We pack coding lesson kits for a large school publisher, which reopens our price every year. Its next lesson is about chance, and needs a robot that pupils build and then program.

1. The product is a block-built coding robot kit: a standing bird with a roulette on its chest. A gear motor spins a pointer over four numbered fields.
2. We need 20,000 kits a year at 15 euros ex works, cells not counted, with tooling spread over three years.
3. Children of eight and up build it without tools. No step, building or taking apart, should need more than 40 N. It must hold together when lifted by its head.
4. Its blocks must fit those that schools own: 16 mm grid, 4.8 mm round holes, 4 mm studs, thin blocks 8 mm thick.
5. Built, it fits a shelf space 255 mm wide, 240 mm high and 140 mm deep, leads included. It weighs at most 450 g with cells.
6. It runs at 6 V on cells sold in any shop. One set lasts 25 hours of lessons, with the pointer turning a fifth of the time.
7. On fresh cells the pointer makes at least three turns a second, so that nobody can time it. A child who holds it feels at most 2 N at the tip, and holding it does no harm.
8. The numbers must survive years of handling, without print or stickers.
9. One finger starts a spin, without shoving the bird across the desk.
10. Later lessons reuse the electronics with up to three sensors and two motors. Schools have USB mini-B leads, and the bird must stand while connected.
11. It must meet IEC 62115. After a fall from a 700 mm desk it may come apart, but nothing may break.

The designer's answer:

**What the lesson asks of the bird**

The pointer is a light load: 5 g with its centre at most 16 mm from a level axis gives 0.0008 N m. With friction I allow 0.002 N m. The hard cases come from children: a finger on the pointer, a press on the button, and blocks pulled apart every week.

**Cells, and what the bird stands on**

1. *Four AA cells.* The electronics take 30 mA and the motor 150 mA for a fifth of the time, so 60 mA on average. AA cells of about 2 Ah give 33 hours. AAA cells of about 1.1 Ah give 18, too few. C cells weigh some 70 g each and would bring the bird to about 550 g.

2. *The battery box is the foot.* It measures 63 x 70 x 21 mm and sits 16 mm forward of the panel. Its 125 g x 16 mm = 2,000 g mm nearly balances the motor and controller behind (45 x 16 + 50 x 40 = 2,720 g mm). A box stacked behind the controller would put the centre of mass about 28 mm behind the panel, while the feet end 8 mm behind it. Four rubber feet under the box lift it by 1.5 mm, and the visible feet hang 6.5 mm clear of the table.

**A chest that children can build**

3. *Stacked beams, not one plate.* A moulded plate is quicker to fit but serves only this bird. Seven beams of 48 mm a side, joined by two upright red ones, make a panel 112 mm square, open only at the top cell of the middle column, with four fields of 48 x 48 mm. Nine cells each way would make the bird 249 mm high and 260 mm wide, too large for the shelf.

4. *Pegs are the numbers.* One, two, three and four pegs plug into the fields. There is nothing to wear off.

5. *Studs that spring.* A stud is 4.84 mm across on two 15° lands only, and eased by 0.08 mm between them. Its hollow tube springs oval instead of being crushed, so it still grips at either end of a ±0.02 mm tolerance on the fit. I estimate 6 to 10 N for each stud. The blocks are ABS, for toughness in a fall.

**Spinning fast, stopping softly**

6. *A size 130 brushed motor with 48:1 gearing.* The stages are 10:30, 15:30, 15:30 and 10:40. 12,500 / 48 = 260 rpm, or 4.3 turns a second. A small continuous-rotation servo makes about two at best.

7. *The motor lies parallel to the panel.* A crown gear turns the drive through the corner, and the case is 24 mm deep. Standing square to the panel, the can, tabs, shaft and walls need 25 + 3 + 9 + 4 = 41 mm, which takes the depth from about 125 to 142 mm.

8. *Torque.* Rated: 0.0007 x 48 x 0.65 = 0.022 N m, against 0.002 needed. Stalled: 0.0036 x 48 x 0.65 = 0.11 N m. At stall the last mesh carries 0.11 / 0.010 = 11 N on a 2.5 mm face, about 11 / (2.5 x 0.5 x 0.3) = 29 MPa. Acetal and moulded nylon wheels carry that, as damp nylon yields at about 40 MPa, and they alternate through the train. In play the coupler keeps this mesh to 3.1 N, or 8 MPa. The compound gears run on 2 mm steel pins. The output gear runs in bores of the ABS case.

9. *The coupler slips.* Stall torque at the tip, 38 mm out, is 3 N, too much. A cross fit right through to the pointer would pass it on. So the nylon cross axle ends in an eleventh peg, whose round stud holds the pointer. A coupler of its own would add another mould to a 15 euro kit. The stud slips at about 13 N x 2.4 mm = 0.031 N m, or 0.8 N at the tip. If the motor itself stalls, the processor stops it after 1 s over 0.3 A. A 0.4 A resettable fuse lying on the can backs that up.

10. *The beak sets the pointer's room.* The beak's lowest stud passes about 2 mm above the pointer's circle. The pointer's back clears the pegs by 9.5 mm.

**Starting it, and using the electronics again**

11. *A touch sensor behind the right shoulder.* It leaves the front free for the pointer. The switch needs 0.5 N.

12. *A separate controller on the motor's back.* It has three sensor ports and two motor ports. The battery plug has a 3.96 mm pitch and is too large for the other windows. The USB socket is in the top edge, so the bird stands while connected.

13. *Cells behind a screw.* The tray comes off downward and the bird stays on the lid. The M2.5 screw stays captive in the tray. A 1.1 A resettable fuse sits at the plus contact.

**Leads and bought parts**

No lead crosses a moving joint. Battery and motor leads leave through soft PVC reliefs, and the sensor's wires through a PVC block. Bought parts are the motor, cells, gear pins, screws, insert, rubber feet, fuses, capacitor, switches, headers, plugs and USB socket.

**Making**

- Blocks: injection-moulded ABS, with side cores for edge studs and sockets. Gates on the flat beams and the triangle are sunk, so that no vestige holds blocks apart. The six-stud blocks are gated on an edge, and on the right shoulder the vestige may hold the sensor off by up to 0.5 mm, so that gate must be sunk too.
- Cases: injection-moulded ABS, 2 mm walls, 1.6 mm on the sensor.
- Gears, eye pins, connector pins and axle: injection-moulded acetal or nylon.
- Contacts: stamped brass, nickel-plated. Springs: coiled steel wire, plated.
- Boards: FR4, with surface-mounted parts reflowed and through-hole parts soldered afterwards.

**Assembly and service**

1. Factory: solder springs, fuse and leads to the contacts, drop them into the tray and heat-stake them. Add the cells, hook on the lid, drive the screw and press on the rubber feet.
2. Factory: build the gear train into the rear motor half, close it with two screws, then close the controller and the sensor.
3. Child: stack both sides on their feet, add shoulders and wings, join the sides to the red uprights, and push the panel onto the box.
4. Child: add pegs, neck, beak and head, then motor, axle and pointer, then controller, sensor and three plugs.
5. Service: one screw from below opens the cells. The blocks and the closed modules part by hand.

**Check against the brief**

- Volume: not shown yet; 20,000 kits take 220,000 pegs a year, so cavities and cycle times must be worked out.
- Cost: not costed; parts, labour and tooling over 60,000 kits must be quoted against 15 euros before release. One mould makes five of the black beams, the red cross-arms, the uprights and the eye carrier; the peg doubles as coupler; the motor is a common brushed one. Thirty moulded shapes are the main burden.
- 40 N by hand: met by estimate; to be tested. A beam takes about 30 N. Uprights with studs on both sides would take 6 x 10 = 60 N for a whole side of the panel. So both are red four-stud beams, the lower with its side studs to the left and the upper to the right, which leaves 3 x 10 = 30 N a side. The panel has only half as many joints there, so lifting and the fall must be tested with them.
- Lifting by the head: two neck studs hold about 12 N against 3.6 N of weight, but the crest hangs on a single stud, about 6 N. To be tested.
- Existing blocks: met in size, with 16 mm grid, 4.8 mm holes, 4 mm block studs and 8 mm thin blocks; the grip must be tried on schools' own.
- Size: met, at 228 mm wide, 217 mm high and about 125 mm deep with leads, against 255, 240 and 140.
- Mass: about 365 g estimated; to be weighed.
- 6 V: met, by 4 x 1.5 V. 25 hours: 33 by estimate; to be tested.
- Three turns a second: the supply loses about a tenth in running, which leaves 3.9 before friction in the gears; to be tested.
- 2 N at the tip: 0.8 N by estimate; to be tested, as is long holding. Slipping draws about 0.3 A, right at the processor's limit, so the stop may not end it; the stud's heat and wear must be worked out.
- Lasting numbers: no print or stickers to wear; the pegs' grip after years of plugging is to be tested.
- Press without shoving: met on a smooth, dry desk. 0.5 N x 64 mm = 32 N mm tries to turn the bird; 3.6 N on a bare tray of about 25 mm mean radius would resist with 90 N mm times the friction coefficient, so it would need about 0.36, too much for a slippery desk. So the tray has four rubber feet, right at its corners so that the bird tips back hardly any sooner. Rubber grips a smooth, dry desk at 0.5 or more, and the feet stand 37 mm from the tray's middle: 3.6 x 37 x 0.5 = 67 N mm. Against the push itself, 0.5 N, they hold 1.8 N. On a wet or dusty top the bird may still turn, and pinching the button against the shoulder takes a second finger. That stays open: the feet must stand wider, or the buyer must say whether such desks count.
- Three sensors, two motors, USB while standing: met, with three ports, two ports and a socket on top.
- IEC 62115 and the fall: to be tested. A hard knock will part the blocks.

design.py (build123d, millimetres) builds the pieces and their assembly, and ends with product, the parts list, where each made piece names the folder of its shop programs. Its other words: bodies: what moves as one, the first standing still; joins: how the copies of a body hold; joints: a tree, each at 0 in the pose drawn; couples: gears, screws, belts and cables; cables: drawn only; order: each copy with the way it comes from, and how far; show: about six seconds of the product at work; set: formed after fitting; yearly: how many are made in a year; spec: the ratings, loads, sizes and flows of such a product; drives: what moves each axis; tools: tool points with their payload. Part 1 of 2:

FILE: design.py
"""Bird roulette from a block-built coding kit: a gear motor spins a pointer over four numbered fields."""
import math
from collections import namedtuple

from build123d import *


# ---- The block system
CELL = 16  # grid pitch, and the width of every block
FLAT = 8  # thickness of the flat blocks
HOLE = 4.8  # every hole and socket
# A stud touches its socket only on two narrow lands and is eased between them, so its tube springs oval instead of being crushed.
# It slides at 6 to 10 N (a peg's longer stud at 13), and still grips at either end of the +-0.02 that block tools hold.
GRIP = 0.04  # interference across the two lands of a stud or a cross socket
STUD_LAND, STUD_EASE = 15, 0.08  # degrees that a land spans; depth of the easing between the lands
CROSS_PLAY = 0.04  # of a cross axle in its socket, everywhere but on the lands
PIN_GRIP = 0.03  # interference of steel pins in plastic
PLAY = 0.2  # running clearance, taken off the shaft
STUD_L = 4
STUD_BORE = 2.8
SOCKET_L = 4.2
LEAD = 0.3  # lead-in chamfer of studs and holes
EDGE = 0.25  # broken edge of a block
CORNER = 0.5
DRAFT = 1
RIB_DRAFT = 0.6
SHUT_DRAFT = 4  # of a notch in a case's rim, where steel shuts on steel
SLOPE = math.tan(math.radians(DRAFT))
SEAT = 2.9  # length of a gripping face that runs along the mould's pull
PAIR = 7  # the two holes between neighbouring cells
WINDOW_OUT = 6.2  # from a cell's middle to the outer wall
WINDOW_IN = 4.6  # from a cell's middle to the wall of the paired holes
WINDOW_R = 0.3
DIAMOND = 6.8  # half diagonal of the diamond round a main hole
WEB = 1.4
RING = 7.4  # ring round a main hole
SLEEVE, END_SLEEVE = 6.8, 6.6  # round the edge sockets of the ring-web beam
BLOCK_GATE_D, GATE_WELL = 1.4, (2.4, 0.5)  # a flat block's pin gate; diameter and depth of the dimple round it
BLOCK_GATES = {"four studs": (-6, 0), "seven studs": (5, 0), "triangle": (4, 2)}  # over a thick section
VESTIGE = 0.6  # room for what a gate leaves behind
NOTCH_W, NOTCH_DEEP = 4, 1.2  # grooves across the blue blocks
POCKET, POCKET_AT = 2.8, 4.8  # corner pockets of the single block
ARM, BEND = 24, 55  # bent beam
BENT_POCKETS, BENT_POCKET_W = [(2.9, 3), (13.5, 3.8), (18.5, 3.8)], 5.2  # place along an arm, length; width
STUD_SLIT = (1, 1.5)  # width and depth, in the bent beam's side studs
TRIANGLE_H = CELL * math.sin(math.radians(60))
TRIANGLE_HOLE, TRIANGLE_SOCKET = 6.5, 5
PEG_STEPS = [(10.2, 3), (9.4, 6), (8.4, 9.5)]  # diameter, height
PEG_L = PEG_STEPS[-1][1]
PEG_SOCKET, PEG_STUD_L = 7.5, 6.3
CROSS, CROSS_ARM = HOLE - PLAY, 1.8  # section of the cross axle
AXLE_L = 32
AXLE_NOTCH = (2.4, 0.5)  # length and depth, round the gate in the middle of one arm
PIN_HALF, COLLAR_D, COLLAR_L = 3.6, 6.2, 0.8  # connector pin

# ---- Eyes
EYE_TEETH, EYE_MODULE, EYE_BACKLASH = 24, 1, 0.15
EYE_FACE, EYE_HUB, EYE_WEB, EYE_RIM = 3.8, 7.8, 1.6, 19.2
EYE_HOLES, EYE_BOSS = 8, 6.6
EYE_SLIT = (1.4, 12.6)
EYE_HEAD, EYE_PIN_BORE = (6.4, 1.2), (2.2, 7)
EYE_GAP = 0.2  # end float of the eye on its carrier

# ---- Where things stand
BOX_H = 21
LIFT = 1.5  # of the box off the table, on its rubber feet
AXIS_Z = LIFT + BOX_H + 3.5 * CELL  # pointer axis
TOP_Z = LIFT + BOX_H + 7 * CELL  # top of the panel
EYE_Z = TOP_Z + 1.5 * CELL
POINTER_Y = -27  # middle plane of the pointer
POINTER_ANGLE = 45  # left of upright
CREST_LEAN = 30
PEG_TURN = 10
RING_ROWS = {-1: (3, 2, 1, -1, -3), 1: (3, -1)}  # rows above the cross, on the left and on the right
DIAMOND_ROWS = {-1: (-2,), 1: (2, 1, -2, -3)}
LOW_PEG = -3 * CELL + PAIR / 2
PEGS = [(-2 * CELL, 2 * CELL), (2 * CELL, 2 * CELL), (2 * CELL, CELL),  # fields one and two
        (-2 * CELL, -2 * CELL), (-2.5 * CELL, LOW_PEG), (-1.5 * CELL, LOW_PEG),  # field three
        *[(x * CELL, z) for z in (LOW_PEG + CELL, LOW_PEG) for x in (1.5, 2.5)]]  # field four

# ---- All cases
WALL = 2
SKIRT, LIP, LIP_H = 0.95, 0.95, 1.6  # stepped seam
RIB = 1.3
PILOT, SCREW_CLEAR, HEAD_CLEAR = 1.7, 2.4, 4.8  # for 2.2 x 9.5 tapping screws
SCREW_L = 9.5
BOSS, HEAD_BOSS, SOCKET_BOSS = 5, 7.4, 7.6
WIRE = 1.2
RELIEF_WAIST, RELIEF_FLANGE = (3, 2.4), (5, 3.6, 1.2)  # width, height, thickness
RELIEF_PLAY = 0.15
RELIEF_SLOT = 3.8  # width at the top of the rim

# ---- Battery box; its bays take IEC 60086 R6 (AA) cells of 14.5 x 50.5 at most
BOX_W, BOX_L, BOX_R, BOX_EDGE = 63, 70, 4, 0.8
TRAY_H = 12.5
LID_H = BOX_H - TRAY_H
TAB_PITCH, TAB_ROOT, TAB_TIP, TAB_H, TAB_R = 21, 14, 12.6, 4.2, 1.2
SLOT_L, SLOT_H, SLOT_Z = 6.2, 1.8, -0.5
LABEL, LABEL_AT, LABEL_DEEP = (10, 34), (-20, -5), 0.3
GATE_MARK = (3, 0.5)
HOOK = 1.2  # the lid slides back by this much onto its lugs
AA_D, AA_L, AA_NUB = 14.3, 50.3, (5.1, 1.2)
BAY_D, BAY_PITCH, BAY_Z = 14.5, 14.6, -2.5
BAYS = [(k - 1.5) * BAY_PITCH for k in range(4)]
SADDLES, SADDLE_H = (-19, 10), 4
STRIP, CONTACT_H = 0.5, 13
BRIDGE_W, END_W, CONTACT_R = 26, 11.4, 0.5
SHOULDER_W = 1.8  # step in each edge of a contact, level with the posts' tops
STAKE_L, STAKE_H = 2.6, 0.9  # head of a post's heat stake
RELIEF_SUNK = 1.7  # the slot is staked shut above each strain relief
STAKE_LAND, STAKE_SUNK = 8, 0.5  # the rim is sunk round those stakes, so that they keep clear of the lid
MARK, MARK_NUB, MARK_DEEP = (9, 22), (4, 2), 0.3  # outline of a cell in each bay's floor (IEC 62115)
SIGN, SIGN_AT = (5, 1.2), 6.5  # bars of its plus and minus, and their distance from its middle
DIMPLE_D, DIMPLE_H = 3.6, 1
TAG_W, TAG_TOP, TAG_HOLE, TAG_HOLE_Y = 3.6, 15.6, 1.6, 13.8
SPRING_D, SPRING_WIRE, SPRING_FREE, SPRING_L = 7, 0.6, 10, 6  # bears on the minus flat of an IEC 60086 R6 cell, 7 across at least
CONTACT_SLOT, POST_W, POST_L = 1, 5.6, 3.1
BOX_END = BOX_L / 2 - WALL  # inside of the end walls
FRONT_CONTACT = 0.2 - BOX_END  # back of the front contacts
REAR_CONTACT = FRONT_CONTACT + 2 * STRIP + DIMPLE_H + AA_L + SPRING_L
BULKHEAD = (REAR_CONTACT + 0.2, REAR_CONTACT + WALL)  # its front and back, behind the rear contacts
BOX_SCREW, BOX_SEAT = (0, 30.6), -8  # driven from below, so the cells are changed with the bird on the lid
CAPTIVE_D, CAPTIVE_PITCH, CAPTIVE_L, CAPTIVE_THREAD, CAPTIVE_NECK = 2.5, 0.45, 12, 5, 1.8  # captive screw M2.5 x 12 (IEC 62115)
CAPTIVE_HEAD, CAPTIVE_WELL, CAPTIVE_BOSS = (5, 2.1), 5.6, 8
KEEPER_HOLE, KEEPER_T, THREAD_ROOM = 2.1, 2, 3  # the web that keeps the screw, and the bore that its thread draws back into
INSERT_D, INSERT_L, INSERT_BOSS = 3.5, 4, 7  # brass insert M2.5
FOOT_D, FOOT_T, FOOT_SUNK = 8, LIFT + 0.5, 0.5  # rubber feet, sunk in the tray's underside
FEET = [(u * 23, v * 29.5) for u in (-1, 1) for v in (-1, 1)]  # as far out as the flat of the underside allows
BOX_WIRES = (-8, 8)
FUSE_D, FUSE_T, FUSE_PITCH, FUSE_LEAD = 8.9, 3, 5.1, 0.5  # radial resettable fuse
FUSE_BACK, FUSE_DROP, FUSE_STUB, FUSE_LAP = 4.6, 5.8, 2.4, 4.8  # from the plus tag; its free lead; its lap on the tag
FUSE_PLAY = 0.2  # in its cradle

# ---- Motor module, about the pointer axis, z toward the panel
CASE_L, CASE_W, CASE_H, CASE_R, CASE_AT = 75, 38, 12, 4, (-14.5, -6)
MOUNTS = [(CELL, 0), (-CELL, 0), (-2 * CELL, 0)]  # connector pins into the red arms
CASE_SCREWS, CASE_SEAT = [(-43, 6), (18, -20)], -3
MODULE, BACKLASH, SHIFT = 0.5, 0.08, 0.4
PINION_Z, CROWN_Z, SMALL_Z, WHEEL_Z, LAST_Z, OUTPUT_Z = 10, 30, 15, 30, 10, 40  # teeth
RATIO = CROWN_Z / PINION_Z * (WHEEL_Z / SMALL_Z) ** 2 * OUTPUT_Z / LAST_Z  # 48
MOTOR_Y = -12
PIN_A = (-math.sqrt((MODULE * (LAST_Z + OUTPUT_Z) / 2) ** 2 - MOTOR_Y ** 2), MOTOR_Y)  # crown and third gear
PIN_B = (PIN_A[0] + MODULE * (SMALL_Z + WHEEL_Z) / 2, MOTOR_Y)  # second gear
GEAR_PIN, GEAR_PIN_L, GEAR_PIN_Z = 2, 20, -9.2
GEAR_HUB, GEAR_BORE, FLOAT = 4.4, 2.15, 0.2
GEAR_TOP = 8.8  # front ends of the second and third gear
CROWN_GAP = 0.1  # behind and before the crown gear; twice that before the third gear, on the same pin: room for both to swell in damp air
CROWN_PAD = 3  # length of the pad that backs the crown's rim opposite the pinion
GATE_D, GATE_RING, GATE_DIMPLE = 0.8, 5, (2.2, 0.3)  # three pin gates on each wheel's web, their scars sunk in dimples
CROWN_DISC, CROWN_TIP = (-4.7, -3.35), -2.25
CROWN_TOOTH = [(7.2, 1.0, 0.4), (8.5, 1.56, 0.26)]  # radius, thickness at root and tip
SECOND_WHEEL, THIRD_WHEEL, OUTPUT_WHEEL = (-1.4, 0.6), (3.8, 5.3), (6, 8.5)  # clear of each other at full end float
JOURNAL, SHOULDER, HUB_END, OUTPUT_SOCKET = 8, 9.6, 3.4, 7
TAIL, TAIL_ROOT, TAIL_END, TAIL_ROOM = 3.2, -5.2, -8.4, 1  # the output gear bears on the step at its tail's root; the gated end runs free
PINION_L, PINION_BORE, SHAFT_FLAT = 4, 1.95, 1.5
MOTOR_X, MOTOR_PLAY = -19, 0.3  # front of the can
CRADLES = (-25, -38)
MOTOR_D, MOTOR_FLATS, MOTOR_L, MOTOR_CAP = 20.1, 15.1, 25, 5  # size 130 can
MOTOR_BOSS, MOTOR_BOSS_H, MOTOR_SHAFT, MOTOR_SHAFT_L = 6.1, 1.6, 2, 9
MOTOR_TAB, MOTOR_TAB_AT = (0.4, 2, 3), 6.6
MOTOR_FUSE_D, MOTOR_FUSE_STUB, MOTOR_FUSE_SIDE = 7.4, 8, 0.9  # radial resettable fuse; its free lead; its leads off its middle plane
MOTOR_FUSE_AT = (sum(CRADLES) / 2, MOTOR_Y + (MOTOR_D + FUSE_T) / 2)  # lies on the can, between the cradles
MOTOR_RPM, MOTOR_RATED, MOTOR_STALL, EFFICIENCY = 12500, 0.0007, 0.0036, 0.65

# ---- Controller, seen from behind
CTRL_L, CTRL_W, CTRL_H, CTRL_R = 72, 64, 11, 4
BOARD_L, BOARD_W, BOARD_T, BOARD_R, BOARD_HOLE = 66, 58, 1.6, 2, 2.4
CTRL_SCREWS, CTRL_SEAT = (58, 50), -4
CTRL_STUDS = 2 * CELL
Series = namedtuple("Series", "pitch pin hole width base height key plug_h")
KK254 = Series(2.54, 0.64, 1.19, 5.8, 3.2, 11.7, 0.9, 12.8)  # keyed headers for sensors and motors
KK396 = Series(3.96, 1.14, 1.7, 10, 3.3, 13, 1.6, 15)  # the battery's: its plug is too large for every other window
SENSOR_PORTS = [(-24, 12), (-15, 12), (-6, 12)]
MOTOR_PORTS = [(9, 12), (18, 12)]
BATTERY_PORT = (21, -10)
SWITCH_AT = (6, -12)
SWITCH_BODY, SWITCH_LEVER, SWITCH_TRAVEL = (12.7, 6.9, 8), (4, 3, 6), 4
SWITCH_PINS, SWITCH_HOLE = 4.7, 1.6
LAMPS, LAMP_HOLE = [(-26, -14), (-20, -14), (22, 3), (29, 3)], 2.4  # power, program, and one for each motor
GROOVE, GROOVE_Y = (44, 4, 0.6), -22
USB_X, USB_BODY, USB_MOUTH, USB_WINDOW = -12, (7.7, 9.2, 3.9), (6.9, 7, 3.1), (12, -2.8, 6.8)  # USB mini-B socket and room for its plug of 10.6 x 8.5
USB_PEGS = (4.4, 1.2, 0.9)  # apart, behind the middle, hole
USB_Y = BOARD_W / 2 + 1 - USB_BODY[1] / 2  # in the top edge, so the robot stands while it is tethered

# ---- Touch sensor, from the face that plugs onto the shoulder
SENSOR_H, SENSOR_WALL = 12.5, 1.6
COVER_T, RIDGE_W, RIDGE_H = 2, 9.5, 2.5
SENSOR_STUD_Z = 4
SENSOR_BOARD, SENSOR_BOARD_Z = (11.6, 43), 7
SENSOR_SCREWS, SENSOR_SEAT = (-18, 18), 11.6
RIDGE_ROOM = 30  # length of the ridge's hollow; it ends in the screw bosses, which join the walls fully
BOSS_MOAT = (9.6, 1)  # diameter and depth of the recess round each of those bosses, against sink
LEAD_BLOCK, LEAD_SLOT = (10, 3.6, 3.8), (6.7, 1.6)
SENSOR_PADS_Y, SENSOR_PAD_HOLE = 7, 1
TACT_Y, TACT_W, TACT_H, TACT_BODY, TACT_BUTTON, TACT_TRAVEL = -6, 6, 5, 3.5, 3.5, 0.25
TACT_PINS, TACT_HOLE = (6.5, 4.5), 1.1
BUTTON, BUTTON_FLANGE, BUTTON_TOP = (4.4, 12), (6, 15, 1.2), 19

UP = (Align.CENTER, Align.CENTER, Align.MIN)
DOWN = (Align.CENTER, Align.CENTER, Align.MAX)


# ---------------------------------------------------------------- shared features
def drafted(outline, root, tip, mode=Mode.ADD, draft=DRAFT):
    """Extrudes the outline from height root to height tip, narrowing toward the tip."""
    bodies = [Solid.extrude(face, (0, 0, abs(tip - root))) for face in outline.faces()]
    bodies = [body.draft(body.faces().sort_by(Axis.Z)[1:-1], Plane.XY, draft) for body in bodies]
    add([(body if tip > root else body.mirror(Plane.XY)).moved(Pos(0, 0, root)) for body in bodies], mode=mode)


def hollow(outline, mouth, floor, radius):
    """Cuts a drafted pocket up or down to its floor, and rounds its inside corners."""
    with BuildPart(mode=Mode.PRIVATE) as room:
        drafted(outline, mouth, floor)
        fillet([e for e in room.edges() if abs(e.center().Z - mouth) > 0.01], radius)
    add(room.part, mode=Mode.SUBTRACT)


def turned(profile):
    """A round body about z from its (radius, height) profile."""
    with BuildPart(mode=Mode.PRIVATE) as body:
        with BuildSketch(Plane.XZ):
            Polygon(*profile, align=None)
        revolve(axis=Axis.Z)
    return body.part


def discs(diameter, places=((0, 0),)):
    with BuildSketch(mode=Mode.PRIVATE) as outline:
        with Locations(*places):
            Circle(diameter / 2)
    return outline.sketch


def pads(length, width, places=((0, 0),), radius=0):
    with BuildSketch(mode=Mode.PRIVATE) as outline:
        with Locations(*places):
            RectangleRounded(length, width, radius) if radius else Rectangle(length, width)
    return outline.sketch


def hole_tool(diameter, depth, seat=SEAT):
    """A hole from z = 0 downward: a lead-in, a parallel seat."""
    r, knee = diameter / 2, LEAD + seat
    floor = [(r - (depth - knee) * SLOPE, -depth), (r, -knee)] if depth > knee + 0.5 else [(r, -depth)]
    return turned([(0, -depth), *floor, (r, -LEAD), (r + LEAD + 0.1, 0.1), (0, 0.1)])


STUD_R = (HOLE + GRIP) / 2


def solid_stud(length, seat):
    """Parallel for the length of its seat and tapered beyond. Two flatter arcs ease it, so that only a land at each end of x keeps the full diameter."""
    waist, edge = STUD_R - STUD_EASE, STUD_R * math.sin(math.radians(STUD_LAND / 2))
    shift = (STUD_R ** 2 - waist ** 2) / (2 * (waist - edge))
    skin = lambda r: turned([(0, -0.2), (r, -0.2), (r, seat), (r - 0.04, length - LEAD), (r - LEAD, length), (0, length)])
    with BuildPart(mode=Mode.PRIVATE) as stud:
        add(skin(STUD_R))
        for side in (-1, 1):
            add(Pos(0, side * shift) * Rot(0, 0, side * 90) * skin(waist + shift), mode=Mode.INTERSECT)
    return stud.part


def hollow_stud(length):
    with BuildPart(mode=Mode.PRIVATE) as stud:
        add(solid_stud(length, length - STUD_L + SEAT))
        Cone(STUD_BORE / 2 - length * SLOPE, STUD_BORE / 2, length, align=UP, mode=Mode.SUBTRACT)
    return stud.part


def slanted_stud(slant):
    """Its hollow is a cone, wide enough for a side core that draws at that angle to the stud"""
    tip = 0.3
    with BuildPart(mode=Mode.PRIVATE) as stud:
        add(solid_stud(STUD_L, SEAT))
        with Locations((0, 0, STUD_L)):
            Cone(tip, STUD_BORE / 2, (STUD_BORE / 2 - tip) / math.tan(math.radians(slant + DRAFT)), align=DOWN, mode=Mode.SUBTRACT)
    return stud.part


STUD = hollow_stud(STUD_L)
ROW_STUD = Rot(0, 0, 90) * STUD  # for a row along x: the lands lie across it, so an error of pitch jams nothing
SLANTED = {"bent": 90 - BEND, "triangle": 30}  # degrees between these blocks' edge studs and their side cores
FLAT_HOLE = turned([(0, -FLAT / 2), (HOLE / 2, -FLAT / 2), (HOLE / 2, SEAT - FLAT / 2), (HOLE / 2 + 0.06, -EDGE), (HOLE / 2 + LEAD + 0.1, 0.1), (0, 0.1)])  # half of a flat block's hole
SOCKET = hole_tool(HOLE, SOCKET_L, SOCKET_L)


def facing(x, y, angle, z=0):
    """A place on a block's edge; its z points out of the block, at that angle from x."""
    return Location(Plane((x, y, z), x_dir=(0, 0, 1), z_dir=(math.cos(math.radians(angle)), math.sin(math.radians(angle)), 0)))


def cells(count):
    return [(k - (count - 1) / 2) * CELL for k in range(count)]


def pairs(count):
    return [(x, side * PAIR / 2) for x in cells(count - 1) for side in (-1, 1)]


def edge_row(count, side):
    return [facing(x, side * CELL / 2, side * 90) for x in cells(count)]


def end(count, side):
    return [facing(side * count * CELL / 2, 0, 90 - side * 90)]


BENT_TIP = (ARM + ARM * math.cos(math.radians(BEND)), ARM * math.sin(math.radians(BEND)))
# Studs and sockets round the edge of each block
EDGES = {
    "four studs": (edge_row(3, 1) + end(3, 1), edge_row(3, -1) + end(3, -1)),
    "seven studs": (edge_row(3, 1) + edge_row(3, -1) + end(3, 1), end(3, -1)),
    "six studs": (edge_row(3, 1), edge_row(3, -1) + end(3, 1) + end(3, -1)),
    "eight studs": (edge_row(3, 1) + end(3, 1) + end(3, -1), edge_row(3, -1)),
    "double": (edge_row(2, 1) + edge_row(2, -1) + end(2, 1), end(2, -1)),
    "single": ([], edge_row(1, 1) + edge_row(1, -1) + end(1, 1) + end(1, -1)),
    "bent": ([facing(*BENT_TIP, BEND)], [facing(0, 0, 180)]),
    "triangle": ([facing(side * CELL / 4, TRIANGLE_H / 2, 90 - side * 60) for side in (-1, 1)], [facing(0, 0, -90)]),
}


def half_block(part, outline, height):
    """The upper half of a block's body, drafted from the parting plane, its edge broken."""
    drafted(outline, 0, height / 2)
    chamfer(part.edges().group_by(Axis.Z)[-1], EDGE)


def face_holes(places, height):
    with Locations(*[(x, y, height / 2) for x, y in places]):
        add(FLAT_HOLE if height <= FLAT else hole_tool(HOLE, height / 2), mode=Mode.SUBTRACT)


def edge_fittings(kind, socket=SOCKET):
    studs, sockets = EDGES[kind]
    if studs:
        with Locations(*studs):
            add(slanted_stud(SLANTED[kind]) if kind in SLANTED else STUD)
    with Locations(*sockets):
        add(socket, mode=Mode.SUBTRACT)


def gate_well(kind):
    """Sinks a flat block's pin gate in its back, so that the vestige keeps no other block off its seat."""
    drafted(discs(GATE_WELL[0], [BLOCK_GATES[kind]]), -FLAT / 2, GATE_WELL[1] - FLAT / 2, Mode.SUBTRACT, 30)


def diamond_windows(count):
    """Four three-cornered windows round each main hole."""
    with BuildSketch(mode=Mode.PRIVATE) as windows:
        for x in cells(count):
            for way in (-1, 1):
                reach = WINDOW_OUT if way * x == cells(count)[-1] else WINDOW_IN
                corners = [(DIAMOND - WINDOW_OUT, WINDOW_OUT), (reach, DIAMOND - reach), (reach, WINDOW_OUT)]
                for side in (-1, 1):
                    Polygon(*[(x + way * u, side * v) for u, v in corners[::way * side]], align=None)
        fillet(windows.vertices(), WINDOW_R)
    return windows.sketch


def cross_section(more=0):
    with BuildSketch(mode=Mode.PRIVATE) as section:
        Rectangle(CROSS + 1, CROSS_ARM + more)
        Rectangle(CROSS_ARM + more, CROSS + 1)
        Circle((CROSS + more) / 2, mode=Mode.INTERSECT)
    return section.sketch


def cross_socket(part, mouth, depth):
    """The socket for a cross axle, from height mouth downward. Its flanks drive; at its foot two narrow lands pinch the tips of one pair of arms."""
    drafted(cross_section(CROSS_PLAY + 2 * (depth - SEAT) * SLOPE), mouth, mouth - depth + SEAT, Mode.SUBTRACT)
    with BuildSketch(Plane.XY.offset(mouth - depth), mode=Mode.PRIVATE) as foot:
        add(cross_section(CROSS_PLAY))
        add(pads(CROSS + 1, CROSS * math.sin(math.radians(STUD_LAND / 2))) - discs(CROSS - GRIP), mode=Mode.SUBTRACT)
    extrude(foot.sketch, SEAT, mode=Mode.SUBTRACT)
    chamfer([e for e in part.edges() if all((e @ t - Vector(0, 0, mouth)).length < HOLE / 2 + LEAD and abs((e @ t).Z - mouth) < 0.01 for t in (0, 1))], LEAD)


def gear_outline(teeth, module=MODULE, shift=0, backlash=BACKLASH):
    """Involute teeth, 20 degrees; the first points along x."""
    pressure, pitch = math.radians(20), module * teeth / 2
    base, root = pitch * math.cos(pressure), pitch - module * (1.25 - shift)
    tip = pitch + module * (1 + shift - (0.1 if shift > 0 else 0))
    involute = lambda angle: math.tan(angle) - angle
    thickness = module * (math.pi / 2 + 2 * shift * math.tan(pressure)) - backlash / 2
    half = lambda r: thickness / (2 * pitch) + involute(pressure) - involute(math.acos(min(base / r, 1)))
    start = max(base, root)
    radii = (start, (start + tip) / 2, tip)
    with BuildSketch(mode=Mode.PRIVATE) as outline:
        with BuildLine():
            for k in range(teeth):
                at = lambda r, side, n=k: (r * math.cos(math.tau * n / teeth + side * half(r)), r * math.sin(math.tau * n / teeth + side * half(r)))
                for side in (-1, 1):
                    ThreePointArc(*[at(r, side) for r in radii])
                    if root < start:
                        Line(at(root, side), at(start, side))
                Line(at(tip, -1), at(tip, 1))
                Line(at(root, 1), at(root, -1, k + 1))
        make_face()
    return outline.sketch


def toothed(outline, low, high):
    extrude(Plane.XY.offset(low) * outline, high - low, dir=(0, 0, 1))


# ---------------------------------------------------------------- blocks
def diamond_web(kind):
    with BuildPart() as beam:
        half_block(beam, pads(3 * CELL, CELL, radius=CORNER), FLAT)
        drafted(diamond_windows(3), FLAT / 2, 0, Mode.SUBTRACT)
        face_holes([(x, 0) for x in cells(3)] + pairs(3), FLAT)
        mirror(about=Plane.XY)
        edge_fittings(kind)
        gate_well(kind)
    return beam.part


def make_diamond_beam():
    return diamond_web("four studs")


def make_spine_beam():
    return diamond_web("seven studs")


def make_ring_beam():
    with BuildPart() as beam:
        half_block(beam, pads(3 * CELL, CELL, radius=CORNER), FLAT)
        with BuildSketch(mode=Mode.PRIVATE) as pockets:
            with Locations(*[(x, 0) for x in cells(3)]):
                Rectangle(2 * WINDOW_IN, 2 * WINDOW_OUT)
            with Locations((-CELL - WINDOW_OUT / 2, 0), (CELL + WINDOW_OUT / 2, 0)):
                Rectangle(WINDOW_OUT, 2 * WINDOW_OUT)
            with Locations(*[(x, 0) for x in cells(3)]):
                Circle(RING / 2, mode=Mode.SUBTRACT)
            Rectangle(3 * CELL, WEB, mode=Mode.SUBTRACT)
        drafted(pockets.sketch, FLAT / 2, WEB / 2, Mode.SUBTRACT)
        face_holes(pairs(3), FLAT)
        mirror(about=Plane.XY)
        with Locations(*[(x, 0) for x in cells(3)]):  # sleeves behind the edge sockets and studs
            Cylinder(SLEEVE / 2, CELL - 2, rotation=(90, 0, 0))
        with Locations((-1.25 * CELL, 0), (1.25 * CELL, 0)):
            Cylinder(END_SLEEVE / 2, CELL / 2 - 2, rotation=(0, 90, 0))
        with Locations(*[Location((x, 0, side * FLAT / 2), (90 - 90 * side, 0, 0)) for x in cells(3) for side in (-1, 1)]):
            add(FLAT_HOLE, mode=Mode.SUBTRACT)
        edge_fittings("four studs")
    return beam.part


def thick_block(kind):
    with BuildPart() as block:
        half_block(block, pads(3 * CELL, CELL, radius=CORNER), CELL)
        drafted(diamond_windows(3), CELL / 2, 0, Mode.SUBTRACT)
        drafted(pads(NOTCH_W, 2 * CELL, [(x, 0) for x in cells(2)]), CELL / 2, CELL / 2 - NOTCH_DEEP, Mode.SUBTRACT)
        face_holes(pairs(3), CELL)
        mirror(about=Plane.XY)
        with Locations(*[(x, 0, CELL / 2) for x in cells(3)]):
            add(ROW_STUD)
        with Locations(*[Location((x, 0, -CELL / 2), (180, 0, 0)) for x in cells(3)]):
            add(hole_tool(HOLE, CELL - WALL), mode=Mode.SUBTRACT)
        edge_fittings(kind)
    return block.part


def make_six_stud_block():
    return thick_block("six studs")


def make_eight_stud_block():
    return thick_block("eight studs")


def make_double_block():
    with BuildPart() as block:
        half_block(block, pads(2 * CELL, CELL, radius=CORNER), FLAT)
        drafted(diamond_windows(2), FLAT / 2, WEB / 2, Mode.SUBTRACT)
        face_holes([(x, 0) for x in cells(2)] + pairs(2), FLAT)
        mirror(about=Plane.XY)
        edge_fittings("double")
    return block.part


def make_single_block():
    with BuildPart() as block:
        half_block(block, pads(CELL, CELL, radius=CORNER), FLAT)
        corners = [(u * POCKET_AT, v * POCKET_AT) for u in (-1, 1) for v in (-1, 1)]
        drafted(pads(POCKET, POCKET, corners, CORNER), FLAT / 2, WEB / 2, Mode.SUBTRACT)
        mirror(about=Plane.XY)
        with Locations((0, 0, FLAT / 2)):
            add(STUD)
        with Locations(Location((0, 0, -FLAT / 2), (180, 0, 0))):
            add(hole_tool(HOLE, FLAT - WALL), mode=Mode.SUBTRACT)
        edge_fittings("single")
    return block.part


def make_triangle():
    with BuildPart() as block:
        with BuildSketch(mode=Mode.PRIVATE) as outline:
            Polygon((-CELL / 2, 0), (CELL / 2, 0), (0, TRIANGLE_H), align=None)
            fillet(outline.vertices(), CORNER)
        half_block(block, outline.sketch, FLAT)
        face_holes([(0, TRIANGLE_HOLE)], FLAT)
        mirror(about=Plane.XY)
        edge_fittings("triangle", hole_tool(HOLE, TRIANGLE_SOCKET, TRIANGLE_SOCKET))
        gate_well("triangle")
    return block.part


def on_arms(distance):
    """The two places on the bent beam at that distance from its ends."""
    return [Pos(distance, 0), Pos(*BENT_TIP) * Rot(0, 0, BEND) * Pos(-distance, 0)]


def make_bent_beam():
    with BuildPart() as beam:
        with BuildSketch(mode=Mode.PRIVATE) as outline:
            mitre, tip = FLAT / 2 * math.tan(math.radians(BEND / 2)), on_arms(0)[1]
            ends = [tuple((tip * Pos(0, side * FLAT / 2)).position)[:2] for side in (-1, 1)]
            Polygon((0, -FLAT / 2), (ARM + mitre, -FLAT / 2), *ends, (ARM - mitre, FLAT / 2), (0, FLAT / 2), align=None)
            fillet(outline.vertices(), CORNER)
        half_block(beam, outline.sketch, CELL)
        for place, length in BENT_POCKETS:
            for arm in on_arms(place):
                hollow(pads(length, BENT_POCKET_W, [arm]), CELL / 2, WEB / 2, WEB / 2)
        face_holes([(ARM, 0)], CELL)
        mirror(about=Plane.XY)
        for place in on_arms(CELL / 2):
            with Locations(place * Pos(0, 0, CELL / 2)):
                add(STUD)
                with Locations((0, 0, STUD_L)):
                    Box(STUD_SLIT[0], 2 * HOLE, STUD_SLIT[1], align=DOWN, mode=Mode.SUBTRACT)
            with Locations(place * Location((0, 0, -CELL / 2), (180, 0, 0))):
                add(hole_tool(HOLE, CELL - WALL), mode=Mode.SUBTRACT)
        edge_fittings("bent")
    return beam.part


def make_peg():
    """Axle coupler: a stud behind, a cross socket in front."""
    with BuildPart() as peg:
        for (diameter, high), low in zip(PEG_STEPS, [0] + [step[1] for step in PEG_STEPS]):
            drafted(discs(diameter), low, high)
        chamfer(peg.edges().group_by(Axis.Z)[-1], EDGE)
        with Locations(Rot(180, 0, 0)):
            add(hollow_stud(PEG_STUD_L))
        cross_socket(peg, PEG_L, PEG_SOCKET)
    return peg.part


def make_axle():
    with BuildPart() as axle:
        extrude(Plane.YZ * cross_section(), AXLE_L, dir=(1, 0, 0))
        r = CROSS / 2  # lead-in at both ends
        add(turned([(0, 0), (r - LEAD, 0), (r + LEAD, 2 * LEAD), (r + LEAD, AXLE_L - 2 * LEAD), (r - LEAD, AXLE_L), (0, AXLE_L)]), rotation=(0, 90, 0), mode=Mode.INTERSECT)
        with Locations((AXLE_L / 2, r)):  # keeps the gate's vestige clear of holes and sockets
            Box(AXLE_NOTCH[0], 2 * AXLE_NOTCH[1], CROSS, mode=Mode.SUBTRACT)
    return axle.part


def make_connector_pin():
    """Two studs back to back on a collar"""
    tip, collar = COLLAR_L / 2 + PIN_HALF, COLLAR_L / 2
    with BuildPart() as pin:
        with Locations((0, 0, collar)):
            add(solid_stud(PIN_HALF, SEAT))
        Cylinder(COLLAR_D / 2, collar, align=UP)
        Cone(STUD_BORE / 2, STUD_BORE / 2 + tip * SLOPE, tip, align=UP, mode=Mode.SUBTRACT)
        mirror(about=Plane.XY)
    return pin.part


def make_eye_gear():
    holes = [(u * EYE_HOLES / 2, v * EYE_HOLES / 2) for u in (-1, 1) for v in (-1, 1)]
    with BuildPart() as gear:
        toothed(gear_outline(EYE_TEETH, EYE_MODULE, backlash=EYE_BACKLASH), 0, EYE_FACE / 2)
        drafted(discs(EYE_RIM), EYE_FACE / 2, EYE_WEB / 2, Mode.SUBTRACT)
        drafted(discs(EYE_BOSS, holes), EYE_WEB / 2, EYE_HUB / 2)
        drafted(pads(EYE_HOLES, EYE_HOLES), EYE_WEB / 2, EYE_HUB / 2)
        face_holes(holes, EYE_HUB)
        cross_socket(gear, EYE_HUB / 2, EYE_HUB / 2)
        drafted(pads(*EYE_SLIT, radius=CORNER), EYE_HUB / 2, 0, Mode.SUBTRACT)  # lets the hub spring onto the pin
        mirror(about=Plane.XY)
    return gear.part


def make_eye_pin():
    """Turns in the eye carrier; its cross end holds the gear"""
    shank, r = FLAT + EYE_GAP, CROSS / 2
    tip = shank + EYE_HUB - 1
    with BuildPart() as pin:
        extrude(Plane.YZ * cross_section(), tip, dir=(1, 0, 0))
        add(turned([(0, 0), (r + LEAD, 0), (r + LEAD, tip - 2 * LEAD), (r - LEAD, tip), (0, tip)]), rotation=(0, 90, 0), mode=Mode.INTERSECT)
        head, high = EYE_HEAD[0] / 2, EYE_HEAD[1]
        add(turned([(0, -high), (head, -high), (head, 0), (r, 0), (r, shank), (0, shank)]), rotation=(0, 90, 0))
        with Locations(facing(-high, 0, 180)):
            Cylinder(EYE_PIN_BORE[0] / 2, EYE_PIN_BORE[1], align=DOWN, mode=Mode.SUBTRACT)
    return pin.part


# ---------------------------------------------------------------- cases: the seam lies at z = 0
def inset(length, width, radius, by, at=(0, 0)):
    return pads(length - 2 * by, width - 2 * by, [at], max(radius - by, CORNER))


def cup(part, length, width, radius, height, at=(0, 0), wall=WALL, edge=1):
    """A case half, open toward -z; its inside corners are rounded with half the wall."""
    drafted(pads(length, width, [at], radius), 0, height)
    fillet(part.edges().group_by(Axis.Z)[-1], edge)
    hollow(pads(length - 2 * wall, width - 2 * wall, [at], max(radius - wall, 0)), 0, height - wall, wall / 2)


def rebate(length, width, radius, at=(0, 0)):
    drafted(inset(length, width, radius, SKIRT, at), 0, LIP_H + 0.2, Mode.SUBTRACT)


def lip(length, width, radius, at=(0, 0)):
    with BuildSketch(mode=Mode.PRIVATE) as band:
        add(inset(length, width, radius, WALL - LIP, at))
        add(inset(length, width, radius, WALL, at), mode=Mode.SUBTRACT)
    extrude(band.sketch, LIP_H, dir=(0, 0, -1))


def pilots(places, mouth, depth):
    """Pilot holes for tapping screws that come from -z."""
    with Locations(*[Location((x, y, mouth), (180, 0, 0)) for x, y in places]):
        add(hole_tool(PILOT, depth), mode=Mode.SUBTRACT)


def screw_wells(places, floor, foot, seat, outside):
    """Bosses from the floor down to foot, sunk from outside to the seat of the screw's head."""
    drafted(discs(HEAD_BOSS, places), floor, foot, draft=RIB_DRAFT)
    drafted(discs(HEAD_CLEAR, places), outside, seat, Mode.SUBTRACT, RIB_DRAFT)
    with Locations(*[(x, y, seat) for x, y in places]):
        Cylinder(SCREW_CLEAR / 2, seat - foot + 0.5, align=DOWN, mode=Mode.SUBTRACT)


def make_strain_relief():
    """Bonded on a lead, which runs along y; its waist sits in a slot of the case wall"""
    span = WALL + 2 * RELIEF_PLAY
    with BuildPart() as relief:
        drafted(pads(RELIEF_FLANGE[0], RELIEF_FLANGE[2], [(0, side * (span + RELIEF_FLANGE[2]) / 2) for side in (-1, 1)]), 0, -RELIEF_FLANGE[1])
        drafted(pads(RELIEF_WAIST[0], span + 1), 0, -RELIEF_WAIST[1])
        with Locations((0, 0, -RELIEF_WAIST[1] / 2)):
            Cylinder(WIRE / 2, 3 * span, rotation=(90, 0, 0), mode=Mode.SUBTRACT)
    return relief.part


RELIEF_L = WALL + 2 * RELIEF_PLAY + 2 * RELIEF_FLANGE[2]
RELIEF_DEEP = RELIEF_WAIST[1] + RELIEF_PLAY
BOX_SLOTS = [(x, BOX_L / 2 - WALL / 2) for x in BOX_WIRES]
BOX_RELIEFS = [Pos(x, y, -RELIEF_SUNK) for x, y in BOX_SLOTS]


def relief_slots(places):
    return pads(RELIEF_SLOT, WALL + 1, places)


# ---------------------------------------------------------------- battery box
def box_shell(part, height, rooms):
    """A half of the box; each room runs from its front wall to its rear wall, and has rounded inside corners."""
    drafted(pads(BOX_W, BOX_L), 0, height, draft=RIB_DRAFT)
    fillet(part.edges().group_by(Axis.Z)[-1].filter_by(Axis.Y), BOX_R)
    fillet([e for f in part.faces() if abs(f.normal_at().Y) > 0.9 for e in f.edges() if e.center().Z > 0.1], BOX_EDGE)
    for front, rear in rooms:
        with BuildPart(mode=Mode.PRIVATE) as room:
            drafted(pads(BOX_W - 2 * WALL, rear - front, [(0, (front + rear) / 2)]), 0, height - WALL, draft=RIB_DRAFT)
            fillet(room.edges().group_by(Axis.Z)[-1].filter_by(Axis.Y), BOX_R - WALL)
            fillet([e for f in room.faces() if abs(f.normal_at().Y) > 0.9 for e in f.edges() if e.center().Z > 0.1], WALL / 2)
        add(room.part, mode=Mode.SUBTRACT)


def tabs(gap=0):
    """The lid's three hooks, seen from the front."""
    with BuildSketch(Plane.XZ.offset(BOX_L / 2), mode=Mode.PRIVATE) as outline:
        with GridLocations(TAB_PITCH, 0, 3, 1):
            Polygon((-TAB_TIP / 2 - gap, -TAB_H - gap), (TAB_TIP / 2 + gap, -TAB_H - gap), (TAB_ROOT / 2 + gap, 0), (-TAB_ROOT / 2 - gap, 0), align=None)
        fillet(outline.vertices().group_by(Axis.Y)[0], TAB_R)
    return outline.sketch


def slots(gap=0):
    with BuildSketch(Plane.XZ.offset(BOX_L / 2), mode=Mode.PRIVATE) as outline:
        with Locations(*[(k * TAB_PITCH, SLOT_Z) for k in (-1, 0, 1)]):
            SlotOverall(SLOT_L - 2 * gap, SLOT_H - 2 * gap)
    return outline.sketch


# Contacts: middle, back face, the way they look, width
CONTACTS = [(-BAY_PITCH, FRONT_CONTACT, 1, BRIDGE_W), (BAY_PITCH, FRONT_CONTACT, 1, BRIDGE_W), (0, REAR_CONTACT, -1, BRIDGE_W),
            (BAYS[0], REAR_CONTACT, -1, END_W), (BAYS[3], REAR_CONTACT, -1, END_W)]
CONTACT_FOOT = WALL - TRAY_H + 1
# Posts that take the contacts' edges: middle, width
POSTS = [(x, back + way * (POST_L / 2 - 1), width)
         for back, way, middles in ((FRONT_CONTACT, 1, (0,)), (REAR_CONTACT, -1, (-BAY_PITCH, BAY_PITCH)))
         for x, width in [(x, POST_W) for x in middles] + [(side * (2 * BAY_PITCH - 1), POST_W - 2) for side in (-1, 1)]]
STAKED_POSTS = POSTS[:-2]  # a narrow end contact cannot tilt in its slots, so the stake on its inner shoulder holds it
FUSE_AT = (BAYS[0] + TAG_W / 2 - FUSE_LEAD, REAR_CONTACT, CONTACT_FOOT + TAG_TOP - FUSE_LAP)


def polarity_marks():
    """A cell's outline with its plus and minus in each bay; the first and third point backward."""
    with BuildSketch(mode=Mode.PRIVATE) as marks:
        for k, x in enumerate(BAYS):
            with Locations(Location((x, sum(SADDLES) / 2), 180 * k)):
                RectangleRounded(*MARK, CORNER)
                with Locations((0, MARK[1] / 2)):
                    Rectangle(MARK_NUB[0], 2 * MARK_NUB[1])
                with Locations((0, -SIGN_AT), (0, SIGN_AT), Location((0, SIGN_AT), 90)):
                    Rectangle(*SIGN, mode=Mode.SUBTRACT)
    return marks.sketch


def open_tray():
    """The tray without its stakes: contacts and reliefs drop into its slots."""
    floor, inner = TRAY_H - WALL, BOX_W - 2 * WALL
    with BuildPart() as tray:  # built floor up, then turned over
        box_shell(tray, TRAY_H, [(-BOX_END, BULKHEAD[0]), (BULKHEAD[1], BOX_END)])
        lip(BOX_W, BOX_L, WALL)
        with Locations((0, BOX_L / 2, 0)):  # no lip at the back, where the lid slides
            Box(BOX_W, 2 * (WALL + HOOK + 1), LIP_H, align=DOWN, mode=Mode.SUBTRACT)
        drafted(pads(inner + 1, RIB, [(0, y) for y in SADDLES]), floor, floor - SADDLE_H, draft=RIB_DRAFT)
        with Locations(*[(x, (FRONT_CONTACT + REAR_CONTACT) / 2, -BAY_Z) for x in BAYS]):
            Cylinder(BAY_D / 2, AA_L, rotation=(90, 0, 0), mode=Mode.SUBTRACT)
        for x, y, width in POSTS:
            drafted(pads(width, POST_L, [(x, y)]), floor, 0, draft=RIB_DRAFT)
        for x, back, way, width in CONTACTS:  # each stands on the floors of its two slots, above the wall's fillet
            drafted(pads(width + 0.3, CONTACT_SLOT + 0.2, [(x, back + way * (CONTACT_SLOT / 2 - 0.1))]), 0, -CONTACT_FOOT, Mode.SUBTRACT, RIB_DRAFT)
        drafted(polarity_marks(), floor, floor + MARK_DEEP, Mode.SUBTRACT)
        x, y, middle = FUSE_AT[0] + FUSE_PITCH / 2, FUSE_AT[1] + FUSE_BACK, FUSE_DROP - FUSE_AT[2]  # two notched ribs cradle the fuse
        drafted(pads(RIB, FUSE_T + 2 * WALL, [(x + side * FUSE_PITCH / 2, y) for side in (-1, 1)]), floor, middle, draft=RIB_DRAFT)
        drafted(pads(FUSE_D, FUSE_T + 2 * FUSE_PLAY, [(x, y)]), middle, middle + FUSE_D / 2 - FUSE_PLAY, Mode.SUBTRACT)
        drafted(discs(CAPTIVE_BOSS, [BOX_SCREW]), floor, 0, draft=RIB_DRAFT)
        drafted(discs(CAPTIVE_WELL, [BOX_SCREW]), TRAY_H, -BOX_SEAT, Mode.SUBTRACT, RIB_DRAFT)
        drafted(discs(THREAD_ROOM, [BOX_SCREW]), 0, -BOX_SEAT - KEEPER_T, Mode.SUBTRACT, RIB_DRAFT)
        drafted(discs(FOOT_D - PIN_GRIP, FEET), TRAY_H, TRAY_H - FOOT_SUNK, Mode.SUBTRACT, RIB_DRAFT)  # seats of the rubber feet
        with Locations((*BOX_SCREW, -BOX_SEAT)):
            add(hole_tool(KEEPER_HOLE, KEEPER_T + 0.5), mode=Mode.SUBTRACT)
        drafted(pads(STAKE_LAND, WALL + 1, BOX_SLOTS), 0, STAKE_SUNK, Mode.SUBTRACT, SHUT_DRAFT)
        drafted(relief_slots(BOX_SLOTS), 0, RELIEF_SUNK + RELIEF_DEEP, Mode.SUBTRACT, SHUT_DRAFT)
        mirror(about=Plane.XY, mode=Mode.REPLACE)
        extrude(tabs(0.15), WALL - LIP, dir=(0, 1, 0), mode=Mode.SUBTRACT)
        extrude(Pos(0, 0.2, 0) * slots(0.15), WALL - LIP, dir=(0, 1, 0))  # lugs
    return tray.part


def make_battery_tray():
    """As heat-staked: heads on the posts lie over the contacts' shoulders, and the slots are shut above the reliefs."""
    with BuildPart() as tray:
        add(open_tray())
        for x, y, width in STAKED_POSTS:
            drafted(pads(width - 0.4, STAKE_L, [(x, y)], CORNER), 0, STAKE_H)
        extrude(Plane.XY.offset(-STAKE_SUNK) * pads(RELIEF_SLOT, WALL - 0.2, BOX_SLOTS), STAKE_SUNK + RELIEF_PLAY - RELIEF_SUNK)
    return tray.part


def make_battery_lid():
    roof = LID_H - WALL
    with BuildPart() as lid:
        box_shell(lid, LID_H, [(-BOX_END, BOX_END)])
        drafted(pads(BOX_W - 2 * SKIRT, BOX_L - SKIRT - WALL - 1, [(0, (SKIRT - WALL - 1) / 2)]), 0, LIP_H + 0.2, Mode.SUBTRACT)
        extrude(tabs(), SKIRT, dir=(0, 1, 0))
        extrude(slots(), WALL, dir=(0, 1, 0), mode=Mode.SUBTRACT)
        drafted(pads(BOX_W - 2 * WALL + 1, RIB, [(0, y) for y in SADDLES]), roof, BAY_Z + BAY_D / 2)  # hold the cells down
        drafted(discs(INSERT_BOSS, [BOX_SCREW]), roof, 0, draft=RIB_DRAFT)
        with Locations(Location((*BOX_SCREW, 0), (180, 0, 0))):
            add(hole_tool(INSERT_D - PIN_GRIP, roof), mode=Mode.SUBTRACT)
        with Locations((0, -CELL, LID_H)):
            add(STUD)
        with Locations(*[(x, CELL, LID_H) for x in cells(3)]):  # the row that takes the panel
            add(ROW_STUD)
        drafted(pads(*LABEL, [LABEL_AT], CORNER), LID_H, LID_H - LABEL_DEEP, Mode.SUBTRACT)
        with Locations((0, 0, LID_H)):
            Cone(GATE_MARK[0] / 2 - GATE_MARK[1], GATE_MARK[0] / 2, GATE_MARK[1], align=DOWN, mode=Mode.SUBTRACT)
    return lid.part


DIMPLE_Y = BAY_Z - CONTACT_FOOT


def dimples(places):
    """Embossed buttons: one meets a cell's plus cap, the next centres a spring."""
    with Locations(*[(x, DIMPLE_Y, STRIP) for x in places]):
        Cone(DIMPLE_D / 2 + DIMPLE_H, DIMPLE_D / 2, DIMPLE_H, align=UP)
    with Locations(*[(x, DIMPLE_Y, 0) for x in places]):
        Cone(DIMPLE_D / 2 + DIMPLE_H, DIMPLE_D / 2, DIMPLE_H, align=UP, mode=Mode.SUBTRACT)


def contact_corners(width, tag=False):
    """The outline of a contact, stepped at each edge for the stakes."""
    half = width / 2
    right = [(half, 0), (half, -CONTACT_FOOT), (half - SHOULDER_W, -CONTACT_FOOT), (half - SHOULDER_W, CONTACT_H)]
    right += [(TAG_W / 2, CONTACT_H), (TAG_W / 2, TAG_TOP)] if tag else []
    return right + [(-x, y) for x, y in reversed(right)]


def make_bridge_contact():
    """Joins two cells in series"""
    with BuildPart() as contact:
        with BuildSketch():
            Polygon(*contact_corners(BRIDGE_W), align=None)
            fillet(vertices(), CONTACT_R)
        extrude(amount=STRIP)
        dimples((-BAY_PITCH / 2, BAY_PITCH / 2))
        with Locations((0, DIMPLE_Y)):  # pilot hole
            Cylinder(TAG_HOLE / 2, 4 * STRIP, mode=Mode.SUBTRACT)
    return contact.part


def make_end_contact():
    """With a solder tag for the lead"""
    with BuildPart() as contact:
        with BuildSketch():
            Polygon(*contact_corners(END_W, tag=True), align=None)
            fillet(vertices(), CONTACT_R)
            with Locations((0, TAG_HOLE_Y)):
                Circle(TAG_HOLE / 2, mode=Mode.SUBTRACT)
        extrude(amount=STRIP)
        dimples((0,))
    return contact.part


def make_fuse():
    """One lead lies on the back of the plus tag, the shorter one takes the red wire"""
    with BuildPart() as fuse:
        with Locations((FUSE_PITCH / 2, FUSE_BACK, -FUSE_DROP)):
            Cylinder(FUSE_D / 2, FUSE_T, rotation=(90, 0, 0))
        fillet(fuse.edges().filter_by(GeomType.CIRCLE), 1)
        for x, reach in ((0, FUSE_BACK), (FUSE_PITCH, FUSE_STUB)):
            with Locations((x, FUSE_BACK, FUSE_LEAD / 2)):
                Box(FUSE_LEAD, FUSE_LEAD, FUSE_DROP, align=DOWN)
                Box(FUSE_LEAD, reach, FUSE_LEAD, align=(Align.CENTER, Align.MAX, Align.MAX))
        with Locations((0, FUSE_LEAD / 2)):
            Box(FUSE_LEAD, FUSE_LEAD, FUSE_LAP, align=UP)
    return fuse.part


def make_captive_screw():
    """Its thread is driven once through the tray's web; the neck then runs free in it, and the screw can't drop out"""
    r, neck, (head, high), root = CAPTIVE_D / 2, CAPTIVE_NECK / 2, CAPTIVE_HEAD, CAPTIVE_THREAD - CAPTIVE_L
    with BuildPart() as screw:
        add(turned([(0, -CAPTIVE_L), (r - LEAD, -CAPTIVE_L), (r, LEAD - CAPTIVE_L), (r, root), (neck, root), (neck, 0),
                    (head / 2, 0), (head / 2, high / 2), (0.3 * head, high), (0, high)]))
        with Locations((0, 0, high), Location((0, 0, high), (0, 0, 90))):  # cross recess
            Box(CAPTIVE_D, 0.6, high / 2, align=DOWN, mode=Mode.SUBTRACT)
    return screw.part


def make_insert():
    """Heat-set in the lid, drawn without its knurls"""
    with BuildPart() as insert:
        Cylinder(INSERT_D / 2, INSERT_L, align=DOWN)
        Cylinder(CAPTIVE_D / 2, INSERT_L, align=DOWN, mode=Mode.SUBTRACT)
    return insert.part


def make_rubber_foot():
    """Self-adhesive, pressed into its seat under the tray"""
    with BuildPart() as foot:
        Cylinder(FOOT_D / 2, FOOT_T, align=UP)
    return foot.part


def make_contact_spring():
    with BuildPart() as spring:
        Cylinder(SPRING_D / 2, SPRING_L, align=UP)
        Cylinder(SPRING_D / 2 - SPRING_WIRE, SPRING_L, align=UP, mode=Mode.SUBTRACT)
    return spring.part


def make_cell():
    with BuildPart() as cell:
        Cylinder(AA_D / 2, AA_L - AA_NUB[1], align=UP)
        chamfer(cell.edges().filter_by(GeomType.CIRCLE), 0.4)
        Cylinder(AA_NUB[0] / 2, AA_L, align=UP)
    return cell.part


# ---------------------------------------------------------------- motor module
ON_MOTOR = Location(Plane((MOTOR_X, MOTOR_Y, 0), x_dir=(0, 1, 0), z_dir=(1, 0, 0)))
CASE_END = CASE_AT[0] - CASE_L / 2
CASE_FLOOR = CASE_H - WALL
MOUNT_DEEP = COLLAR_L + PIN_HALF + 0.2
CASE_RELIEFS = [Pos(CASE_END + WALL / 2, y) * Rot(0, 0, 90) for y in (MOTOR_Y - MOTOR_TAB_AT, MOTOR_FUSE_AT[1] + MOTOR_FUSE_SIDE)]

GATES = [(GATE_RING * math.cos(k * math.tau / 3), GATE_RING * math.sin(k * math.tau / 3)) for k in range(3)]


def can_outline(diameter):
    with BuildSketch(mode=Mode.PRIVATE) as outline:
        Circle(diameter / 2)
        Rectangle(diameter + 1, MOTOR_FLATS + diameter - MOTOR_D, mode=Mode.INTERSECT)
    return outline.sketch


def motor_half(part, sockets):
    """What both halves share: shell, cradle, bulkheads, and bosses for the sockets."""
    cup(part, CASE_L, CASE_W, CASE_R, CASE_H, CASE_AT)
    walls = [(x, MOTOR_Y) for x in (*CRADLES, MOTOR_X + RIB / 2 + MOTOR_PLAY)]
    drafted(pads(RIB, MOTOR_D + 3.5, walls), CASE_FLOOR, 0, draft=RIB_DRAFT)
    drafted(pads(RIB, MOTOR_BOSS + 3, [(MOTOR_X - MOTOR_L - RIB / 2, MOTOR_Y)]), CASE_FLOOR, 0, draft=RIB_DRAFT)
    drafted(discs(SOCKET_BOSS, sockets), CASE_FLOOR, CASE_H - MOUNT_DEEP - 1.2)
    extrude(ON_MOTOR * can_outline(MOTOR_D + 0.04), MOTOR_L, dir=(-1, 0, 0), mode=Mode.SUBTRACT)
    with Locations(ON_MOTOR * Pos(0, 0, -MOTOR_L / 2)):
        Cylinder(MOTOR_BOSS / 2 + 0.05, MOTOR_L + 2 * (MOTOR_BOSS_H + MOTOR_PLAY), mode=Mode.SUBTRACT)
    with Locations(*[(x, y, CASE_H) for x, y in sockets]):
        add(hole_tool(HOLE, MOUNT_DEEP), mode=Mode.SUBTRACT)


def make_motor_front():
    with BuildPart() as case:
        motor_half(case, MOUNTS)
        drafted(discs(HEAD_BOSS, CASE_SCREWS[1:]), CASE_FLOOR, LIP_H, draft=RIB_DRAFT)  # ties the corner boss to the walls
        rebate(CASE_L, CASE_W, CASE_R, CASE_AT)
        drafted(discs(BOSS, CASE_SCREWS), CASE_FLOOR, 0, draft=RIB_DRAFT)
        pilots(CASE_SCREWS, 0, CASE_FLOOR - 1)
        with Locations(*[(x, y, CASE_H) for x, y in MOUNTS]):  # room for the pins' collars and their gates
            Cylinder(COLLAR_D / 2 + VESTIGE, COLLAR_L, align=DOWN, mode=Mode.SUBTRACT)
        for pin, face in ((PIN_A, GEAR_TOP + 2 * CROWN_GAP), (PIN_B, GEAR_TOP + FLOAT)):
            drafted(discs(BOSS, [pin]), CASE_FLOOR, face)
            with Locations(Location((*pin, face), (180, 0, 0))):
                add(hole_tool(GEAR_PIN + 0.1, GEAR_PIN_Z + GEAR_PIN_L + FLOAT - face), mode=Mode.SUBTRACT)
        with Locations(Location((0, 0, CASE_FLOOR), (180, 0, 0))):  # front bearing of the output gear
            add(hole_tool(JOURNAL, WALL + 1), mode=Mode.SUBTRACT)
    return case.part


def make_motor_back():
    boss, crown = FLOAT - TAIL_ROOT, CROWN_GAP - CROWN_DISC[0]
    with BuildPart() as case:  # built floor up, then turned over
        motor_half(case, MOUNTS[:2])
        lip(CASE_L, CASE_W, CASE_R, CASE_AT)
        drafted(relief_slots(CASE_RELIEFS), -LIP_H, RELIEF_DEEP, Mode.SUBTRACT, SHUT_DRAFT)
        screw_wells(CASE_SCREWS, CASE_FLOOR, 0, -CASE_SEAT, CASE_H)
        drafted(discs(TAIL + 3), CASE_FLOOR, boss)  # rear bearing of the output gear
        with Locations(Location((0, 0, boss), (180, 0, 0))):
            add(hole_tool(TAIL, TAIL_ROOM - TAIL_END - boss), mode=Mode.SUBTRACT)
        for pin, face in ((PIN_A, crown), (PIN_B, FLOAT - SECOND_WHEEL[0])):
            drafted(discs(BOSS, [pin]), CASE_FLOOR, face)
            with Locations(Location((*pin, face), (180, 0, 0))):
                add(hole_tool(GEAR_PIN - PIN_GRIP, -GEAR_PIN_Z - face, -GEAR_PIN_Z - face), mode=Mode.SUBTRACT)
        drafted(pads(RIB, CROWN_PAD, [(PIN_A[0] - MODULE * CROWN_Z / 2, MOTOR_Y)], CORNER), CASE_FLOOR, crown, draft=RIB_DRAFT)  # keeps the crown in mesh
        drafted(pads(RIB, FUSE_T, [(MOTOR_FUSE_AT[0], MOTOR_FUSE_AT[1] + FUSE_T)], CORNER), CASE_FLOOR, 0, draft=RIB_DRAFT)  # keeps the fuse on the can
        mirror(about=Plane.XY, mode=Mode.REPLACE)
    return case.part


def hub(low, high, diameter=GEAR_HUB):
    with Locations((0, 0, low)):
        Cylinder(diameter / 2, high - low, align=UP)


def pin_bore(low, high):
    with Locations(Location((0, 0, low), (180, 0, 0))):
        add(hole_tool(GEAR_BORE, high - low + 1, high - low + 1), mode=Mode.SUBTRACT)


def gate_dimples(web):
    drafted(discs(GATE_DIMPLE[0], GATES), web, web + GATE_DIMPLE[1], Mode.SUBTRACT, 30)


def flatted(diameter):
    """Section of the motor's shaft, which drives the pinion by its flat."""
    with BuildSketch(mode=Mode.PRIVATE) as section:
        Circle(diameter / 2)
        with Locations((SHAFT_FLAT - MOTOR_SHAFT / 2, 0)):
            Rectangle(diameter, diameter, align=(Align.MIN, Align.CENTER), mode=Mode.SUBTRACT)
    return section.sketch


def make_pinion():
    with BuildPart() as pinion:
        toothed(gear_outline(PINION_Z, shift=SHIFT), 0, PINION_L)
        extrude(flatted(PINION_BORE), PINION_L, mode=Mode.SUBTRACT)
        Cone(PINION_BORE / 2 + LEAD, 0, PINION_BORE / 2 + LEAD, align=UP, mode=Mode.SUBTRACT)  # lead-in
    return pinion.part


def make_crown_gear():
    low, root = CROWN_DISC
    with BuildPart(mode=Mode.PRIVATE) as tooth:
        for radius, foot, tip in CROWN_TOOTH:
            with BuildSketch(Plane.YZ.offset(radius)):
                Polygon((-foot / 2, root), (foot / 2, root), (tip / 2, CROWN_TIP), (-tip / 2, CROWN_TIP), align=None)
        loft(ruled=True)
    with BuildPart() as gear:
        hub(low, root, 2 * CROWN_TOOTH[-1][0] + 0.2)
        with PolarLocations(0, CROWN_Z):
            add(tooth.part)
        toothed(gear_outline(SMALL_Z), root, SECOND_WHEEL[1] + 0.3)
        drafted(discs(GEAR_HUB), SECOND_WHEEL[1] + 0.3, THIRD_WHEEL[0] - CROWN_GAP)
        pin_bore(low, THIRD_WHEEL[0])
        gate_dimples(low)
    return gear.part


def make_second_gear():
    with BuildPart() as gear:
        toothed(gear_outline(WHEEL_Z), *SECOND_WHEEL)
        toothed(gear_outline(SMALL_Z), SECOND_WHEEL[1], THIRD_WHEEL[1] + 0.1)
        drafted(discs(GEAR_HUB), THIRD_WHEEL[1] + 0.1, GEAR_TOP)
        pin_bore(SECOND_WHEEL[0], GEAR_TOP)
        gate_dimples(SECOND_WHEEL[0])
    return gear.part


def make_third_gear():
    with BuildPart() as gear:
        toothed(gear_outline(WHEEL_Z), *THIRD_WHEEL)
        toothed(gear_outline(LAST_Z, shift=SHIFT), THIRD_WHEEL[1], GEAR_TOP)
        pin_bore(THIRD_WHEEL[0], GEAR_TOP)
        gate_dimples(THIRD_WHEEL[0])
    return gear.part


def make_output_gear():
    with BuildPart() as gear:
        toothed(gear_outline(OUTPUT_Z, shift=-SHIFT), *OUTPUT_WHEEL)
        hub(OUTPUT_WHEEL[1], CASE_FLOOR - FLOAT, SHOULDER)
        hub(CASE_FLOOR - FLOAT, CASE_H - FLOAT, JOURNAL - PLAY)
        drafted(discs(JOURNAL - PLAY), OUTPUT_WHEEL[0], HUB_END)
        drafted(discs(GEAR_HUB + 0.2), HUB_END, TAIL_ROOT, draft=RIB_DRAFT)
        hub(TAIL_END, TAIL_ROOT, TAIL - PLAY)
        chamfer(gear.edges().group_by(Axis.Z)[0] + gear.edges().group_by(Axis.Z)[-1], LEAD)
        cross_socket(gear, CASE_H - FLOAT, OUTPUT_SOCKET - FLOAT)
        drafted(discs(GEAR_BORE), CASE_H - OUTPUT_SOCKET, TAIL_ROOT + WALL, Mode.SUBTRACT)  # cores the shaft out
    return gear.part


def make_gear_pin():
    with BuildPart() as pin:
        Cylinder(GEAR_PIN / 2, GEAR_PIN_L, align=UP)
        chamfer(pin.edges().filter_by(GeomType.CIRCLE), 0.2)
    return pin.part


def make_motor():
    with BuildPart() as motor:
        extrude(can_outline(MOTOR_D), MOTOR_CAP - MOTOR_L)
        fillet(motor.edges().group_by(Axis.Z)[-1], 0.9)
        extrude(Plane.XY.offset(MOTOR_CAP - MOTOR_L) * can_outline(MOTOR_D - 1), -MOTOR_CAP)  # end cap
        Cylinder(MOTOR_BOSS / 2, MOTOR_BOSS_H, align=UP)
        Cylinder(MOTOR_SHAFT / 2 + 0.02, 2 * MOTOR_BOSS_H + 2, mode=Mode.SUBTRACT)
        with Locations((0, 0, -MOTOR_L)):
            Cylinder(MOTOR_BOSS / 2, MOTOR_TAB[2] / 2, align=DOWN)  # rear bearing
            with GridLocations(2 * MOTOR_TAB_AT, 0, 2, 1):
                Box(*MOTOR_TAB, align=DOWN)
    return motor.part


def make_motor_shaft():
    with BuildPart() as shaft:
        hub(-MOTOR_BOSS_H - 0.9, MOTOR_SHAFT_L - PINION_L, MOTOR_SHAFT)
        extrude(flatted(MOTOR_SHAFT), MOTOR_SHAFT_L)
        chamfer(shaft.edges().group_by(Axis.Z)[-1], 0.2)
    return shaft.part
